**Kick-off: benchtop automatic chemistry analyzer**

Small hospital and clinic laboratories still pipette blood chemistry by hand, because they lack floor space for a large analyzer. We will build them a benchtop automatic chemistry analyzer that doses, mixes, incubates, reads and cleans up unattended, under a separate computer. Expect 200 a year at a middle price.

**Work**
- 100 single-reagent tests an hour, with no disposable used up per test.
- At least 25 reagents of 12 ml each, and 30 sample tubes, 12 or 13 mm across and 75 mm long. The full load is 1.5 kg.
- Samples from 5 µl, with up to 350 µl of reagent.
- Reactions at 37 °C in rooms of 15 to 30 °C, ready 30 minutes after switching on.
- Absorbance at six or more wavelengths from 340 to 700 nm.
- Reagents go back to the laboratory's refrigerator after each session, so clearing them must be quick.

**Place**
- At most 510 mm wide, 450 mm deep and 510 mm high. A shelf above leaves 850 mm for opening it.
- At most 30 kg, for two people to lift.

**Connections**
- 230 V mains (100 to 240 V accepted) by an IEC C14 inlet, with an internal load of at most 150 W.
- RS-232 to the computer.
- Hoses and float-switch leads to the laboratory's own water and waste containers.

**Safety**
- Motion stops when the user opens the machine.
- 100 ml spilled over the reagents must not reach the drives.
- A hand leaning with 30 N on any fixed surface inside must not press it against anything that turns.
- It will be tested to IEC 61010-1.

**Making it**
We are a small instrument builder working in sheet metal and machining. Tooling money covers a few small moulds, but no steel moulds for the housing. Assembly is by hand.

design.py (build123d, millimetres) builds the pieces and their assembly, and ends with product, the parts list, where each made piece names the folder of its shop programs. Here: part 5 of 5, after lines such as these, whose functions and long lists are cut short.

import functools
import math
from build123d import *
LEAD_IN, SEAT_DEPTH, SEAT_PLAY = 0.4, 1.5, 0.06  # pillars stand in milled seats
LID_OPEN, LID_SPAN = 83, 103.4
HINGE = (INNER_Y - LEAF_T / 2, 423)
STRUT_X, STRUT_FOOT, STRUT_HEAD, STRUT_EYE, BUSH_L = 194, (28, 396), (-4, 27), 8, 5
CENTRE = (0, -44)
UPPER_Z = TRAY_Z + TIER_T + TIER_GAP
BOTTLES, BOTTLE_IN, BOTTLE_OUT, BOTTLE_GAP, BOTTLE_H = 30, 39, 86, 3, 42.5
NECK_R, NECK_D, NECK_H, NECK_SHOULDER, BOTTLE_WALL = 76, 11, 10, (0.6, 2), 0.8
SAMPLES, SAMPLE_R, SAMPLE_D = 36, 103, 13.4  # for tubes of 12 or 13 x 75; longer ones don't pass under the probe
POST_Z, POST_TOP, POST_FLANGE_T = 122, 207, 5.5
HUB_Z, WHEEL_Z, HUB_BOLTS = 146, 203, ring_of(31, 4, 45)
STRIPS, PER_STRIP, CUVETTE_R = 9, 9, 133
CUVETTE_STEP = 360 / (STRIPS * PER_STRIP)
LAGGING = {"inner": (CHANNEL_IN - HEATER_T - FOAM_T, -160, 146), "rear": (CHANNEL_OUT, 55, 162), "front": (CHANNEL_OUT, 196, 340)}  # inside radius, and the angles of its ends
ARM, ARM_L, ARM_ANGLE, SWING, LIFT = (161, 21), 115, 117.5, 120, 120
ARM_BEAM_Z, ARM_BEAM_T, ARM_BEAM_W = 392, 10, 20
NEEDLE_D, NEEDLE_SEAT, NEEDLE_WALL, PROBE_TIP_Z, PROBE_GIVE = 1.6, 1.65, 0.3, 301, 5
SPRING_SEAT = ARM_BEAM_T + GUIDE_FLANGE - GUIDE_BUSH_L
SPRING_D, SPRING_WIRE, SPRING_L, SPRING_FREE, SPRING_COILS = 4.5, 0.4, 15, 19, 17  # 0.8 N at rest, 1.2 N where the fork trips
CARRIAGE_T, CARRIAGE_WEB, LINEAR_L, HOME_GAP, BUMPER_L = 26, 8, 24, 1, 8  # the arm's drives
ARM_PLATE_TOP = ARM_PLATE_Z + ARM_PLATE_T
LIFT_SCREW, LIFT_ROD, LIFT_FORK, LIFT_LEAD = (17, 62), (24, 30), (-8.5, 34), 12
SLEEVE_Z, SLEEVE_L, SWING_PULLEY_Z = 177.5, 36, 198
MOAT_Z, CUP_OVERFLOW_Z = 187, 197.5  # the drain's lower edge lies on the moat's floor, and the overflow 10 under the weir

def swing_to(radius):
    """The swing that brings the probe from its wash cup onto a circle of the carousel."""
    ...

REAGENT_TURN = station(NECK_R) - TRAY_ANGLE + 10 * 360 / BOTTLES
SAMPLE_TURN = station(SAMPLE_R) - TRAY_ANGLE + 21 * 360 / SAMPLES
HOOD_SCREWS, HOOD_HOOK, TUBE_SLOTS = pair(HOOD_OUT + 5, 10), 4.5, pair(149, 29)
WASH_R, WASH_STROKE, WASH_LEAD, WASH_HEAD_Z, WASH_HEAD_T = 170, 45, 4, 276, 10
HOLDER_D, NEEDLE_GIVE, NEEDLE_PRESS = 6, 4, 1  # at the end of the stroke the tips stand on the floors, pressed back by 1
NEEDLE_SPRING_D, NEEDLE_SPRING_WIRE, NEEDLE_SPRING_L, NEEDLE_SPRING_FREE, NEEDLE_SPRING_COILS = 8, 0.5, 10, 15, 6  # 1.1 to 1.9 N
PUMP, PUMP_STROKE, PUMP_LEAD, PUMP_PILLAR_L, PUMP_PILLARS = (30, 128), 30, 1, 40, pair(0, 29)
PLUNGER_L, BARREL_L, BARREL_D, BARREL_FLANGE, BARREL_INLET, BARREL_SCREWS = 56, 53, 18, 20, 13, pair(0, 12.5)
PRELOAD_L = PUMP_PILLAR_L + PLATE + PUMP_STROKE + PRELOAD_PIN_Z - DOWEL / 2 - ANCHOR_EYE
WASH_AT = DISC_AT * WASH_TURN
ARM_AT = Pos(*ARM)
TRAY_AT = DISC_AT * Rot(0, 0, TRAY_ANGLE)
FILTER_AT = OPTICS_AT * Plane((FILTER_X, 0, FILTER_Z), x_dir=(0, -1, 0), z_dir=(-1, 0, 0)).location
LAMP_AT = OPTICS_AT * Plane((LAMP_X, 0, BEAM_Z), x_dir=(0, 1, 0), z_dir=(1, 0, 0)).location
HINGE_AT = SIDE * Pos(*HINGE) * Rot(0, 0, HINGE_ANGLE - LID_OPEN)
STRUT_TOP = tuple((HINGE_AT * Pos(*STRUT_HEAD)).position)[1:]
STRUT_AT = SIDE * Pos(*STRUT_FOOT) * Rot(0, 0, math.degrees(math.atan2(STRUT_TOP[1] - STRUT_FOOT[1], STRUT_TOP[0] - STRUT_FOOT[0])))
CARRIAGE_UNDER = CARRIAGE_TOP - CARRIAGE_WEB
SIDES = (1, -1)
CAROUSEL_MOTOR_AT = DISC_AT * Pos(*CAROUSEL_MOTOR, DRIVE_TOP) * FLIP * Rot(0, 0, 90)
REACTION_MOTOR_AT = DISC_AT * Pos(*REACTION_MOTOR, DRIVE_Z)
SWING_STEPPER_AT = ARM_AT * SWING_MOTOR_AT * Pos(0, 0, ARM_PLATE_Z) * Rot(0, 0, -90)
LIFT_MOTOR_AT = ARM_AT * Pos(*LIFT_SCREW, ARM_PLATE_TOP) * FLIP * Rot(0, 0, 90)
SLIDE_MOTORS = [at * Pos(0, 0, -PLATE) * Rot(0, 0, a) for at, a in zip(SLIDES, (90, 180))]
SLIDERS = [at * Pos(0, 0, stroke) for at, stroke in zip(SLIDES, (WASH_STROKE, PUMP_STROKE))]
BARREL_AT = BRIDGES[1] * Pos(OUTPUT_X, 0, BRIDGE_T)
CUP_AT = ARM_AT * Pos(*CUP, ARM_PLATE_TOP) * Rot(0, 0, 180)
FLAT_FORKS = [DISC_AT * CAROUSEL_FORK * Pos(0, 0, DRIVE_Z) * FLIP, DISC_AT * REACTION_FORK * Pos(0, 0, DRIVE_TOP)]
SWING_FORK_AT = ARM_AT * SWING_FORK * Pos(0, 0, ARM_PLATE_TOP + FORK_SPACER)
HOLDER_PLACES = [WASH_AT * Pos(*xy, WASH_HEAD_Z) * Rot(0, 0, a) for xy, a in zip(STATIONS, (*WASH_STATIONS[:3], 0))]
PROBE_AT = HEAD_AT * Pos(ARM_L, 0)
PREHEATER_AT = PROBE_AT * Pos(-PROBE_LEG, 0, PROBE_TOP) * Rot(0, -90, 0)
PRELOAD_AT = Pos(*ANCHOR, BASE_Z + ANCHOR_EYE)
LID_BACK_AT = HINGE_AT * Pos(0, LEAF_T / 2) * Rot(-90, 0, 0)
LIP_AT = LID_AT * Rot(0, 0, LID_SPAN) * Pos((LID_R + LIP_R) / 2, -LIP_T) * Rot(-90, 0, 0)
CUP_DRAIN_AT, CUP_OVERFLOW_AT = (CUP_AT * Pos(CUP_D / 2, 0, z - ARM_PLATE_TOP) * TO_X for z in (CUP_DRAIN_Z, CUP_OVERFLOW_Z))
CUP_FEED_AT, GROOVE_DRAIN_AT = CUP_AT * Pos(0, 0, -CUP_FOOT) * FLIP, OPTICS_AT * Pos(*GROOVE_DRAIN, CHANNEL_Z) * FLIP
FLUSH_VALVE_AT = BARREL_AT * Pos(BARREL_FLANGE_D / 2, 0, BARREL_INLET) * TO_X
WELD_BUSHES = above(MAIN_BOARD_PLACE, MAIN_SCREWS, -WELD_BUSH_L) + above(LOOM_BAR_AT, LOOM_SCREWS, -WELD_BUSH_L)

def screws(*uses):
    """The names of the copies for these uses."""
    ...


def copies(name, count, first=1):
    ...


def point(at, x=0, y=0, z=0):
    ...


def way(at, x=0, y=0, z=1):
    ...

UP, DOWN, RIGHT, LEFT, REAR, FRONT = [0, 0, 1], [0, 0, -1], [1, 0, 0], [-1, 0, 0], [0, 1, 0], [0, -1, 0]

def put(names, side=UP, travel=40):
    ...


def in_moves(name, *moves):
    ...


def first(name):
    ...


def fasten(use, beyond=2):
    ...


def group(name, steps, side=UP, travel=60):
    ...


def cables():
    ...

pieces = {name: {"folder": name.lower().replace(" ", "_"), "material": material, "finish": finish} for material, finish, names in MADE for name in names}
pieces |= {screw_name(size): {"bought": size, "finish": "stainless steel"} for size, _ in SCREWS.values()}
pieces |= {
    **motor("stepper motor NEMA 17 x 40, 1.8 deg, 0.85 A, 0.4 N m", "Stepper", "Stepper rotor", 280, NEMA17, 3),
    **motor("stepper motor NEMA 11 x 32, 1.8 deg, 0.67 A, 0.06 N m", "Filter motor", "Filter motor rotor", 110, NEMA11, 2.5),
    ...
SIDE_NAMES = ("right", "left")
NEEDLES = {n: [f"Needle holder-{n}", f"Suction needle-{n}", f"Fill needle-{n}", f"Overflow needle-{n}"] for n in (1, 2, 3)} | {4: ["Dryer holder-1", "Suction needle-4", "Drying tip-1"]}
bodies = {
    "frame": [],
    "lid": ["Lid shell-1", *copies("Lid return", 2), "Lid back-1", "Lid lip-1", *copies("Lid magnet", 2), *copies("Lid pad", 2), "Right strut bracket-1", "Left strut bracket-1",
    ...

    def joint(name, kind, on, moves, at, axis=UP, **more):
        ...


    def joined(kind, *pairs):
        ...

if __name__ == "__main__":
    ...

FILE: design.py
    def screw_slide(unit_name, k, rod, motor_name, slider_name, bridge_name, *outputs):
        """Rods, motor, slider and bridge go on the slide's plate."""
        n = k + 1
        return [put(copies(rod, 2)), fasten(f"{unit_name} rods"), put([f"{motor_name} motor-1", f"{motor_name} screw-1"], DOWN, 90), fasten(f"{unit_name} motor"),
                *group(f"{unit_name} slider", [first(slider_name), put(f"{motor_name} nut-1"), fasten(f"{unit_name} nut"), *outputs, fasten(f"{unit_name} output")], UP, 80),
                *group(f"{unit_name} bridge", [first(bridge_name), put(f"Upright fork-{n + 1}", DOWN), fasten(f"{unit_name} fork")], UP, 100), fasten(f"{unit_name} bridge")]

    def bearing_in(place, k, side, travel=20):
        return put([f"{place} bearing inner-{k}", f"{place} bearing outer-{k}"], side, travel)

    def wound(name):  # an endless belt is slipped over both pulleys before its motor is drawn back
        return {"put": [name], "in_place": "wound"}

    def side_group(k, name):
        out, inward = (RIGHT, LEFT) if k == 0 else (LEFT, RIGHT)
        ports = [put(["Waste level socket-1", "Water level socket-1", *copies("Hose port", 2)], out), put(copies("Port nut", 4), inward)] if k == 0 else []
        return [*group(f"{name} side", [first(f"{name.title()} wall-1"), put(copies("Deck bracket", 3, 3 * k + 1), inward), put(f"Strut pad-{k + 1}", out),
                                         put(copies("Clinch nut M4", 3, 8 * k + 1), UP, 10), put(copies("Clinch nut M4", 3, 8 * k + 4), FRONT, 10), put(copies("Clinch nut M4", 2, 8 * k + 7), out), *ports,
                                         put(copies("Rib spacer", 2, 2 * k + 1), inward), fasten(f"{name} rib"),
                                         *group(f"{name} cheek", [first(f"{name.title()} cheek-1"), put(copies("Cheek block", 5, 5 * k + 1), inward)], out), fasten(f"{name} cheek")], out, 80), fasten(f"{name} wall")]

    def earthed(k, side, nut=None):
        return [put(f"Earth lug-{k}", side, 15), put(f"Toothed washer-{k}", side, 15), put(f"Earth nut-{nut}", side, 15) if nut else fasten("base earth")]

    INWARD, OUTWARD = way(LAMP_AT), way(FILTER_AT)  # along the beam
    order = [
        first("Base plate-1"), put(copies("Foot", 4), DOWN), fasten("feet"), put(["Spring anchor-1", *copies("Supply spacer", 4)]), put("Power supply-1"), fasten("supply"), put("Supply guard-1"), fasten("supply guard"), *earthed(3, UP),
        put(["Water pump-1", "Waste pump-1", "Valve block-1", "Drain valve-1", "Fill manifold-1", *copies("Waste manifold", 2), "Drain collector-1"]), fasten("pumps and valves"), put(copies("Drive pillar", 4)), fasten("drive pillars"),
        *group("disc drive", [
            first("Drive plate-1"), put(copies("Dowel", 4)),
            *group("post", [first("Bearing post-1"), bearing_in("Spindle", 1, DOWN), bearing_in("Spindle", 2, UP)]), fasten("bearing post"),
            *group("spindle", [first("Spindle-1"), put("Drive pin-1", way(TRAY_AT, 1, 0, 0), 20)], UP, 130),
            *group("carousel pulley", [first("Carousel pulley-1"), put("Carousel disc-1"), fasten("carousel disc")], DOWN), fasten("carousel pulley"),
            put("Flat fork-1", way(FLAT_FORKS[0], -1, 0, 0), 15), fasten("carousel fork"),
            put(["Stepper-1", "Stepper rotor-1"]), fasten("carousel motor"), put("Motor pulley-1", DOWN), fasten("carousel pinion"), wound("Carousel belt-1"),
            put(["Stepper-2", "Stepper rotor-2"], DOWN), fasten("reaction motor"), put("Motor pulley-2"), fasten("reaction pinion"),
            *group("reaction hub", [first("Reaction hub-1"), bearing_in("Hub", 1, DOWN), bearing_in("Hub", 2, UP), put(copies("Dowel", 2, 5)), put(copies("Long dowel", 2), DOWN),
                                    put("Reaction pulley-1", DOWN), put("Reaction disc-1", DOWN), fasten("reaction pulley")], UP, 120),
            put("Flat fork-2", way(FLAT_FORKS[1], -1, 0, 0), 15), fasten("reaction fork"), wound("Reaction belt-1"),
            *screw_slide("wash", 0, "Wash rod", "Wash", "Slider-1", "Bridge-1", put(copies("Wash post", 2))),
            *group("lamp house", [first("Lamp house-1"), put("Lens-1", INWARD), put("Lamp-1", INWARD), put(copies("Thumb screw", 2, STRIPS + 1), INWARD)]),
            *group("filter box", [
                first("Filter housing-1"),
                *group("filter drive", [first("Filter lid-1"), put(["Filter motor-1", "Filter motor rotor-1"], OUTWARD), fasten("filter motor"),
                                        *group("filters", [first("Filter wheel-1"), put(copies("Filter", 8), INWARD)], INWARD), fasten("filter wheel")], OUTWARD),
                fasten("filter lid"), put(copies("Board spacer", 2), OUTWARD), *group("detector", [first("Photometer board-1"), put("Photodiode-1", INWARD)], OUTWARD), fasten("photometer board")]),
            fasten("photometer feet"), put(copies("Channel post", 3)),
            *group("channel", [first("Heated channel-1"), put("Heater-1"), put(["Heater cut-out-1", "Temperature sensor-1", "Overflow barb-2"], DOWN), put("Channel mat-1", DOWN),
                               put([f"{side.title()} lagging-1" for side in LAGGING])], UP, 130), fasten("channel"),
            put(copies("Deck post", 4), UP, 90), fasten("deck posts")], UP, 150),
        fasten("drive plate"), put("Cuvette wheel-1", UP, 100), fasten("cuvette wheel"), put("Bearing cap-1"), fasten("bearing cap"),
        {"group": "dosing pump", "steps": [
            first("Pump plate-1"), put(copies("Pump pillar", 2), DOWN), fasten("pump plate"),
            *screw_slide("pump", 1, "Pump rod", "Dosing", "Pump slider-1", "Pump bridge-1", put("Spring pin-1", REAR), put("Plunger-1")),
            *group("barrel", [first("Pump barrel-1"), put("Plunger seal-1", DOWN), put("Flush valve-1", LEFT), put("Line fitting-1")]), fasten("barrel"), put("Preload spring-1", DOWN, 60)]},
        in_moves("@dosing pump", [0, 0, 12], [0, 100, 0]), fasten("pump pillars"),
        {"group": "arm unit", "steps": [
            first("Arm plate-1"),
            *group("sleeve", [first("Swing sleeve-1"), bearing_in("Swing", 2, DOWN), bearing_in("Swing", 1, DOWN), put("Sleeve circlip-1", DOWN, 10), put("Swing housing-1")]), fasten("swing housing"),
            put(["Spline nut-1", "Arm post-1"], UP, 80), put("Swing pulley-1", UP, 220), fasten("swing pulley"), put("Swing flag-1"), fasten("swing flag"),
            put(["Stepper-3", "Stepper rotor-3"], DOWN), fasten("swing motor"), put(copies("Fork spacer", 2)), put("Swing fork-1", way(SWING_FORK_AT, -1, 0, 0), 12), fasten("swing fork"),
            put("Swing motor pulley-1"), fasten("swing pinion"), wound("Swing belt-1"),
            put(["Lift motor-1", "Lift screw-1"], UP, 160), fasten("lift motor"), put("Upright fork-1", DOWN), fasten("lift fork"),
            *group("carriage", [first("Lift carriage-1"), bearing_in("Foot", 1, DOWN), fasten("foot bearing"), put("Linear bearing-1", DOWN), put("Lift nut-1", DOWN), fasten("lift nut")], DOWN, 150),
            put("Post circlip-1", DOWN, 10), put(["Lift rod-1", *copies("Arm pillar", 3)], DOWN), put("Lift bumper-1", DOWN), put("Loop clip-1", DOWN, 100), fasten("arm plate"),
            *group("cup", [first("Wash cup-1"), put("Wash well-1"), put(["Hose barb-1", "Overflow barb-1"], way(CUP_AT, 1, 0, 0)), put("Throttle barb-1", DOWN)]), put("Cup clip-1", REAR, 20)]},
        in_moves("@arm unit", [0, 0, SEAT_DEPTH + 0.3], [141, 51, 0]), fasten("arm pillars"), *group("deck ring", [first("Deck ring-1"), put(copies("Tube bush", 2), DOWN)], UP, 230), fasten("deck ring"),
        *[step for k, name in enumerate(SIDE_NAMES) for step in side_group(k, name)],
        {"group": "inner wall", "steps": [first("Inner wall-1"), in_moves("Hinge rail-1", [0, 0, -20], [0, 40, 0]), put([*copies("Wall post", 4), *copies("Weld bush", len(WELD_BUSHES)), "Weld stud-1"], REAR),
                                          put("Ledge strip-1"), *earthed(4, REAR, 3)]},
        in_moves("@inner wall", [0, -4, 0], [0, 0, 230]), fasten("inner wall"),
        *group("deck", [first("Deck-1"), put(["Deck bush-1", *copies("Insert", 2, 3)])], UP, 230), fasten("deck"), put("Cup collar-1"),
        put(["Main board-1", "Loom bar-1"], REAR), fasten("main board"), fasten("loom bar"),
        *group("rear panel", [first("Rear panel-1"), put(copies("Clinch nut M3", 2), FRONT), put(["Earth stud-1", "Mains inlet-1"], REAR), fasten("inlet"),
                              *earthed(1, FRONT, 1), *earthed(2, FRONT, 2), put(["Host socket-1", "Fan-1"], FRONT), fasten("host socket"), fasten("fan")], REAR),
        fasten("rear panel"),
        put(copies("Cuvette strip", STRIPS)), put(copies("Thumb screw", STRIPS)), *group("drip pan", [first("Drip pan-1"), put("Pan collar-1")], UP, 90),
        *group("wash head", [first("Wash head-1"), put("Dryer key-1", way(WASH_AT, 0, 1, 0), 15), *[step for n, (carrier, *carried) in NEEDLES.items() for step in (
            *group(f"needle {n}", [first(carrier), *[put(name, DOWN, 70) for name in carried], put(f"Needle spring-{n}")], DOWN), put(f"Needle clip-{n}", UP, 12))]]), fasten("wash head"),
        in_moves("Wash cover-1", [HOOD_HOOK * v for v in way(WASH_AT, -1, 0, 0)], [0, 0, 100]), fasten("wash cover"),
        *group("front", [first("Front shell-1"), put(copies("Lid sensor", 2), REAR), put(copies("Front rib", 2), REAR), *group("deck block", [first("Deck block-1"), put(copies("Insert", 2))], REAR)], FRONT, 130),
        fasten("deck front"), put("Ring cover-1", UP, 120),
        *group("tray", [
            first("Lower tier-1"), put(["Tray hub-1", *copies("Tier post", 3)]), fasten("lower tier"), fasten("lower posts"),
            *group("upper tier", [first("Upper tier-1"), put("Handle-1"), fasten("handle")]), fasten("upper tier"), fasten("upper posts")], UP, 60),
        *[step for k in range(1, BOTTLES + 1) for step in group(f"bottle {k}", [first(f"Reagent bottle-{k}"), put(f"Bottle top-{k}", UP, 5)], UP, 40)],
        *group("lid", [
            first("Lid shell-1"), put("Lid return-1", RIGHT), put("Lid return-2", LEFT), put("Lid back-1", way(HINGE_AT, -1, 0, 0)), put("Lid lip-1", way(LIP_AT, 1, 0, 0)), put([*copies("Lid magnet", 2), *copies("Lid pad", 2)], way(LIP_AT)),
            *[step for k, name in enumerate(SIDE_NAMES) for step in group(f"{name} strut", [
                {"put": [f"Strut rod-{k + 1}", f"Strut barrel-{k + 1}"]}, put(f"Strut bush-{2 * k + 1}", (RIGHT, LEFT)[k]), put(f"Strut bush-{2 * k + 2}", (LEFT, RIGHT)[k]),
                put(f"{name.title()} strut bracket-1", (LEFT, RIGHT)[k]), fasten(f"{name} strut head")], way(HINGE_AT, -1, 0, 0))],
            *[put([f"Hinge fixed leaf-{k}", f"Hinge moving leaf-{k}"], way(LID_BACK_AT, 0, 0, -1)) for k in (1, 2)], fasten("lid hinges")], [0, -0.2, 0.98], 60),
        fasten("case hinges"),
        *[in_moves(*screws(f"{name} strut foot"), [-20.5 * s, 0, 0], [0, -300, 0]) for name, s in zip(SIDE_NAMES, SIDES)],
        *group("arm head", [
            first("Arm beam-1"), put(["Crash fork-1", *copies("Board spacer", 2, 3)]), fasten("crash fork"), put("Level board-1"), fasten("level board"),
            *group("probe", [first("Probe-1"), *[put(f"Probe {name}-1", DOWN, 120) for name in ("tip", "flag", "guide", "spring", "holder")]], UP, 110),
            fasten("probe guide"), put("Preheater-1", way(PREHEATER_AT), 8)]),
        fasten("arm beam"), *group("arm cover", [first("Arm cover-1"), put(copies("Insert", 2, 5), DOWN)], UP, 40), fasten("arm cover"),
    ]

    def dip(swing, depth, *at_bottom):
        return [{"move": swing, "seconds": 0.7}, {"move": {"lift": -depth}, "seconds": 0.6}, *at_bottom, {"move": {"lift": 0}, "seconds": 0.6}]

    product = {
        "name": "Benchtop automatic chemistry analyzer",
        "yearly": 200,
        "pieces": pieces,
        "bodies": bodies,
        "joins": [
            *joined("weld", ([*copies("Deck bracket", 3), "Strut pad-1"], "Right wall-1"), ([*copies("Deck bracket", 3, 4), "Strut pad-2"], "Left wall-1"),
                    ([*copies("Wall post", 4), "Hinge rail-1", *copies("Weld bush", len(WELD_BUSHES)), "Weld stud-1"], "Inner wall-1"), (["Wall post-2", "Wall post-4"], "Hinge rail-1")),
            *joined("glue", (copies("Cheek block", 5), "Right cheek-1"), (copies("Cheek block", 5, 6), "Left cheek-1"), ([*copies("Front rib", 2), "Deck block-1", *copies("Lid sensor", 2)], "Front shell-1"),
                    ([*copies("Lid return", 2), "Lid back-1", "Lid lip-1"], "Lid shell-1"), (copies("Lid return", 2), "Lid back-1"), ([*copies("Lid magnet", 2), *copies("Lid pad", 2)], "Lid lip-1"),
                    (["Heater-1", "Heater cut-out-1", "Temperature sensor-1", "Channel mat-1", "Rear lagging-1", "Front lagging-1"], "Heated channel-1"), ("Inner lagging-1", "Heater-1"),
                    ("Wash well-1", "Wash cup-1"), ("Lens-1", "Lamp house-1"), (copies("Filter", 8), "Filter wheel-1"),
                    ("Deck bush-1", "Deck-1"), ("Ledge strip-1", "Inner wall-1"), ("Pan collar-1", "Drip pan-1")),
            *joined("glue",  # retaining compound
                    ("Spline nut-1", "Swing sleeve-1"), ("Linear bearing-1", "Lift carriage-1"), (copies("Hub bearing inner", 2), "Bearing post-1"), (copies("Spindle bearing inner", 2), "Spindle-1"),
                    (copies("Swing bearing outer", 2), "Swing housing-1")),
            *joined("glue",  # epoxy
                    (["Probe holder-1", "Probe flag-1"], "Probe-1"), *[(NEEDLES[n][1:], NEEDLES[n][0]) for n in (1, 2, 3)], (["Dryer holder-1", "Drying tip-1"], "Suction needle-4"),
                    (["Hose barb-1", "Throttle barb-1", "Overflow barb-1"], "Wash cup-1"), ("Overflow barb-2", "Heated channel-1"), (copies("Tube bush", 2), "Deck ring-1")),
            *joined("weld", ("Probe tip-1", "Probe-1")),  # laser
            *joined("crimp", ("Preheater-1", "Probe-1")),  # the fitting's ferrule is swaged onto the tube
            *joined("press", (copies("Insert", 2), "Deck block-1"), (copies("Insert", 2, 3), "Deck-1"), (copies("Insert", 2, 5), "Arm cover-1")),  # the knurled inserts are melted in
            *joined("clamp", ("Loop clip-1", "Arm pillar-3")),
            *joined("press", (copies("Clinch nut M4", 8), "Right wall-1"), (copies("Clinch nut M4", 8, 9), "Left wall-1"), ([*copies("Clinch nut M3", 2), "Earth stud-1"], "Rear panel-1"),
                    (copies("Spindle bearing outer", 2), "Bearing post-1"), ("Drive pin-1", "Spindle-1"), (copies("Hub bearing outer", 2), "Reaction hub-1"), (copies("Swing bearing inner", 2), "Swing sleeve-1"),
                    ("Foot bearing outer-1", "Lift carriage-1"), ("Foot bearing inner-1", "Arm post-1"), ("Lift bumper-1", "Lift rod-1"), ("Cup collar-1", "Wash cup-1"),
                    (copies("Dowel", 4), "Drive plate-1"), ([*copies("Dowel", 2, 5), *copies("Long dowel", 2)], "Reaction hub-1"), ("Spring pin-1", "Pump slider-1"), ("Dryer key-1", "Wash head-1")),
            *joined("snap", ("Sleeve circlip-1", "Swing sleeve-1"), ("Post circlip-1", "Arm post-1"), ("Cup clip-1", "Wash cup-1"), *[(f"Needle clip-{n}", names[0]) for n, names in NEEDLES.items()]),
            *joined("weld", *zip(copies("Bottle top", BOTTLES), copies("Reagent bottle", BOTTLES))),  # ultrasonic
            *joined("solder", ("Photodiode-1", "Photometer board-1")),
            *joined("rests", ("Ring cover-1", "Deck-1"), ("Drip pan-1", "Bearing cap-1"), ("Tray hub-1", "Spindle-1"), (copies("Reagent bottle", BOTTLES), "Lower tier-1")),
        ],
        "joints": [
            joint("lid", "hinge", "frame", "lid", [0, *HINGE], RIGHT, range=[0, LID_OPEN], holds_by=["Strut rod-1", "Strut barrel-1"]),
            *[j for name, s in zip(SIDE_NAMES, SIDES) for j in (
                joint(f"{name} strut pivot", "hinge", "frame", f"{name} strut rod", [s * STRUT_X, *STRUT_FOOT], RIGHT),
                joint(f"{name} strut", "slide", f"{name} strut rod", f"{name} strut barrel", [s * STRUT_X, *STRUT_FOOT], way(STRUT_AT, 1, 0, 0)))],
            joint("carousel", "hinge", "frame", "carousel", [*CENTRE, POST_TOP]),
            joint("carousel rotor", "hinge", "frame", "carousel rotor", point(CAROUSEL_MOTOR_AT)),
            joint("reaction ring", "hinge", "frame", "reaction ring", [*CENTRE, WHEEL_Z]),
            joint("reaction rotor", "hinge", "frame", "reaction rotor", point(REACTION_MOTOR_AT)),
            joint("swing", "hinge", "frame", "sleeve", [*ARM, ARM_PLATE_TOP], range=[0, SWING]),  # the controller's range; it dips only over its four stations
            joint("swing rotor", "hinge", "frame", "swing rotor", point(SWING_STEPPER_AT)),
            joint("lift", "slide", "sleeve", "arm", [*ARM, SWING_PULLEY_Z], range=[-LIFT, HOME_GAP]),
            joint("carriage", "slide", "frame", "carriage", point(ARM_AT, *LIFT_ROD, CARRIAGE_UNDER)),
            joint("lift screw", "hinge", "frame", "lift screw", point(LIFT_MOTOR_AT)),
            joint("probe", "slide", "arm", "probe", point(PROBE_AT), range=[0, PROBE_GIVE]),
            joint("wash head", "slide", "frame", "wash head", point(SLIDERS[0]), range=[-WASH_STROKE, HOME_GAP]),
            *[joint(f"needle {n}", "slide", "wash head", f"needle {n}", point(at), range=[0, NEEDLE_GIVE]) for n, at in zip(NEEDLES, HOLDER_PLACES)],
            joint("wash screw", "hinge", "frame", "wash screw", point(SLIDE_MOTORS[0])),
            joint("plunger", "slide", "frame", "plunger", point(SLIDERS[1]), range=[-PUMP_STROKE, HOME_GAP]),
            joint("dosing screw", "hinge", "frame", "dosing screw", point(SLIDE_MOTORS[1])),
            joint("filter wheel", "hinge", "frame", "filter wheel", point(FILTER_AT), INWARD),
        ],
        "loops": [
            *[{"between": [f"{name} strut barrel", "lid"], "at": [s * STRUT_X, *STRUT_TOP], "axis": RIGHT} for name, s in zip(SIDE_NAMES, SIDES)],
            {"between": ["carriage", "arm"], "at": [*ARM, CARRIAGE_UNDER + 3], "axis": UP},
        ],
        "stops": [{"joint": name, "at": at, "between": between} for name, at, between in (
            ("lid", 0, ["Strut rod-1", "Strut barrel-1"]), ("lid", LID_OPEN, ["Lid pad-1", "Front shell-1"]),
            ("lift", HOME_GAP, ["Lift carriage-1", "Arm plate-1"]), ("lift", -LIFT, ["Linear bearing-1", "Lift bumper-1"]),
            ("probe", 0, ["Probe flag-1", "Probe guide-1"]), ("probe", PROBE_GIVE, ["Probe holder-1", "Probe guide-1"]),
            *[(f"needle {n}", at, [copy, "Wash head-1"]) for n, names in NEEDLES.items() for at, copy in ((0, f"Needle clip-{n}"), (NEEDLE_GIVE, names[0]))],
            ("wash head", HOME_GAP, ["Slider-1", "Bridge-1"]), ("wash head", -WASH_STROKE, ["Slider-1", "Drive plate-1"]),
            ("plunger", HOME_GAP, ["Pump slider-1", "Pump bridge-1"]), ("plunger", -PUMP_STROKE, ["Pump slider-1", "Pump plate-1"]))],
        "couples": [
            {"follows": "carousel rotor", "drive": "carousel", "between": ["Motor pulley-1", "Carousel pulley-1"], "belt": "Carousel belt-1"},
            {"follows": "reaction rotor", "drive": "reaction ring", "between": ["Motor pulley-2", "Reaction pulley-1"], "belt": "Reaction belt-1"},
            {"follows": "swing rotor", "drive": "swing", "between": ["Swing motor pulley-1", "Swing pulley-1"], "belt": "Swing belt-1"},
            {"follows": "lift screw", "drive": "carriage", "ratio": -360 / LIFT_LEAD, "between": ["Lift screw-1", "Lift nut-1"], "starts": 4},
            {"follows": "wash screw", "drive": "wash head", "ratio": -360 / WASH_LEAD, "between": ["Wash screw-1", "Wash nut-1"], "starts": 4},
            {"follows": "dosing screw", "drive": "plunger", "ratio": -360 / PUMP_LEAD, "between": ["Dosing screw-1", "Dosing nut-1"]},
        ],
        "springs": [
            {"copy": "Probe spring-1", "from": ["probe", point(PROBE_AT, z=SPRING_SEAT - SPRING_L)], "to": ["arm", point(PROBE_AT, z=SPRING_SEAT)]},
            *[{"copy": f"Needle spring-{n}", "from": [f"needle {n}", point(at, z=-NEEDLE_SPRING_L)], "to": ["wash head", point(at)]} for n, at in zip(NEEDLES, HOLDER_PLACES)],
            {"copy": "Preload spring-1", "from": ["frame", point(PRELOAD_AT)], "to": ["plunger", point(PRELOAD_AT, z=PRELOAD_L)]},
        ],
        "drives": [  # peak: the holding torque at the driver's current, rated: half of it, through the belt or through the screw at its efficiency
            {"joint": "carousel", "by": ["Stepper-1", "Stepper rotor-1"], "rated": 0.95, "peak": 1.9, "speed": 180},
            {"joint": "reaction ring", "by": ["Stepper-2", "Stepper rotor-2"], "rated": 1.1, "peak": 2.2, "speed": 180},
            {"joint": "swing", "by": ["Stepper-3", "Stepper rotor-3"], "rated": 0.75, "peak": 1.5, "speed": 180},
            {"joint": "lift", "by": ["Lift motor-1", "Lift screw-1"], "rated": 29, "peak": 58, "speed": 200},
            {"joint": "wash head", "by": ["Wash motor-1", "Wash screw-1"], "rated": 60, "peak": 120, "speed": 50},
            {"joint": "plunger", "by": ["Dosing motor-1", "Dosing screw-1"], "rated": 120, "peak": 240, "speed": 15},
            {"joint": "filter wheel", "by": ["Filter motor-1", "Filter motor rotor-1"], "rated": 0.03, "peak": 0.06, "speed": 360},
        ],
        "tools": [{"on": "Probe tip-1", "at": point(PROBE_AT, z=PROBE_TIP_Z - ARM_BEAM_Z), "payload_kg": 0.01}, {"on": "Lower tier-1", "at": [*CENTRE, UPPER_Z], "payload_kg": 1.5}],
        # Mains, 100 to 240 V: inlet with switch and T3.15A fuse, live and neutral to the supply. Earth goes under its own nut on the rear panel's stud, and on to the supply,
        #   the base plate and the inner wall; each side wall is bonded by six clinch nuts, three of them screwed to the bare base plate.
        # 24 V, 6.5 A from the supply, by the plug "supply" and a 6.3 A fuse to the main board; 6.2 A with everything on, but the controller keeps the heater off while motors run, which leaves 4.5 A:
        #   seven A4988 drivers (2 A peak, proof against shorts), each with a four-core cable from its plug "... motor", set to 1.2 A peak (carousel, reaction, swing, lift), 1.1 A (wash, dosing), 0.95 A (filter);
        #   2.2 A together; the three lead screws run at quarter steps, 13 kHz at most, the others at sixteenths
        #   the controller parks each axis on a full step and switches its driver off, so the motors heat the case by some 16 W and not 53; lift, wash head and plunger stay put by detent and screw
        #   low-side switches, each branch behind a fuse of its own: "heater" 1.7 A through the cut-out (2.5 A), "water pump" 0.17 A, "waste pump" 0.25 A, "fan" 0.08 A (0.5 A each), two cores each;
        #   the preheater, 0.42 A (0.75 A), and its thermistor by four cores from the plug "arm";
        #   "valves" (1 A), seven coils of 0.1 A on six switches: two cores to the flush valve; six to the drain valves of wash cup, suction needles, dryer and overflow needles,
        #   and three on from there to the block, for the wash cup's feed and for fill, which opens together with the overflow needles.
        # 6 V, 2 A from a converter on the board: the plug "lamp", 1.7 A (2.5 A).
        # 5 V, 1 A from a converter on the board: the controller; six forks, three cores each from the plugs "... fork"; the photometer board and the arm's level board, which feeds the crash fork, by the plugs "photometer" and "arm", four cores each.
        # Each kind of lead has a plug of its own series or pin count, so that none fits a socket of another voltage.
        # "lid sensor" takes two reed contacts, two cores each. Lifting the lid or drawing the front shell off opens both; the controller reads them and brakes every axis within 0.2 s.
        #   Each contact also acts without the controller, through a timer of its own, 0.3 s after it opens: the left one holds a 1k pull-up low, and a gate at each driver passes that on, which cuts all seven with a full 5 V;
        #   the right one holds a switch closed in the 24 V that the seven drivers share.
        # The motors have no brakes, and there is no stop button.
        "cables": cables(),
        "order": order,
        "show": [
            {"move": {"lid": LID_OPEN}, "seconds": 0.8},
            *dip({"swing": swing_to(NECK_R), "carousel": REAGENT_TURN}, 72, {"move": {"plunger": -10}, "seconds": 0.7}),
            *dip({"swing": swing_to(SAMPLE_R), "carousel": SAMPLE_TURN}, 76, {"move": {"plunger": -10.3}, "seconds": 0.1}),
            *dip({"swing": swing_to(CUVETTE_R)}, 115, {"move": {"plunger": 0}, "seconds": 0.7}, *[{"move": {"plunger": stroke}, "seconds": 0.3} for stroke in (-4.5, 0, -4.5, 0)]),
            {"move": {"swing": 0, "reaction ring": 26 * CUVETTE_STEP, "filter wheel": 320}, "seconds": 0.9},
            {"move": {"lift": MOAT_Z - PROBE_TIP_Z, "wash head": NEEDLE_PRESS - WASH_STROKE}, "seconds": 0.9},
            *[{"move": {"wash head": NEEDLE_PRESS - WASH_STROKE - give, **{f"needle {n}": give for n in NEEDLES}}, "seconds": 0.15} for give in (NEEDLE_PRESS, 0)],
            {"move": {"lift": 0, "wash head": 0}, "seconds": 0.9},
            {"move": {"lid": 0}, "seconds": 0.8},
        ],
        "spec": {
            "size": [460, 405, None], "grams": 25000,
            "volts": 230, "watts": 150, "hot": {"Heater-1": 45, "Heater cut-out-1": 37, "Preheater-1": 38},
            "flows": [{"of": "water", "bar": 1, "in": point(FLUSH_VALVE_AT, z=-2), "out": point(BARREL_AT, z=BARREL_L + 7), "bore": 0.5},
                      {"of": "water", "bar": 0.1, "in": point(CUP_FEED_AT, z=7), "out": point(CUP_DRAIN_AT, z=8), "bore": 1.5},
                      {"of": "water", "bar": 0.1, "in": point(CUP_FEED_AT, z=7), "out": point(CUP_OVERFLOW_AT, z=8), "bore": 1.5}],
        },
    }
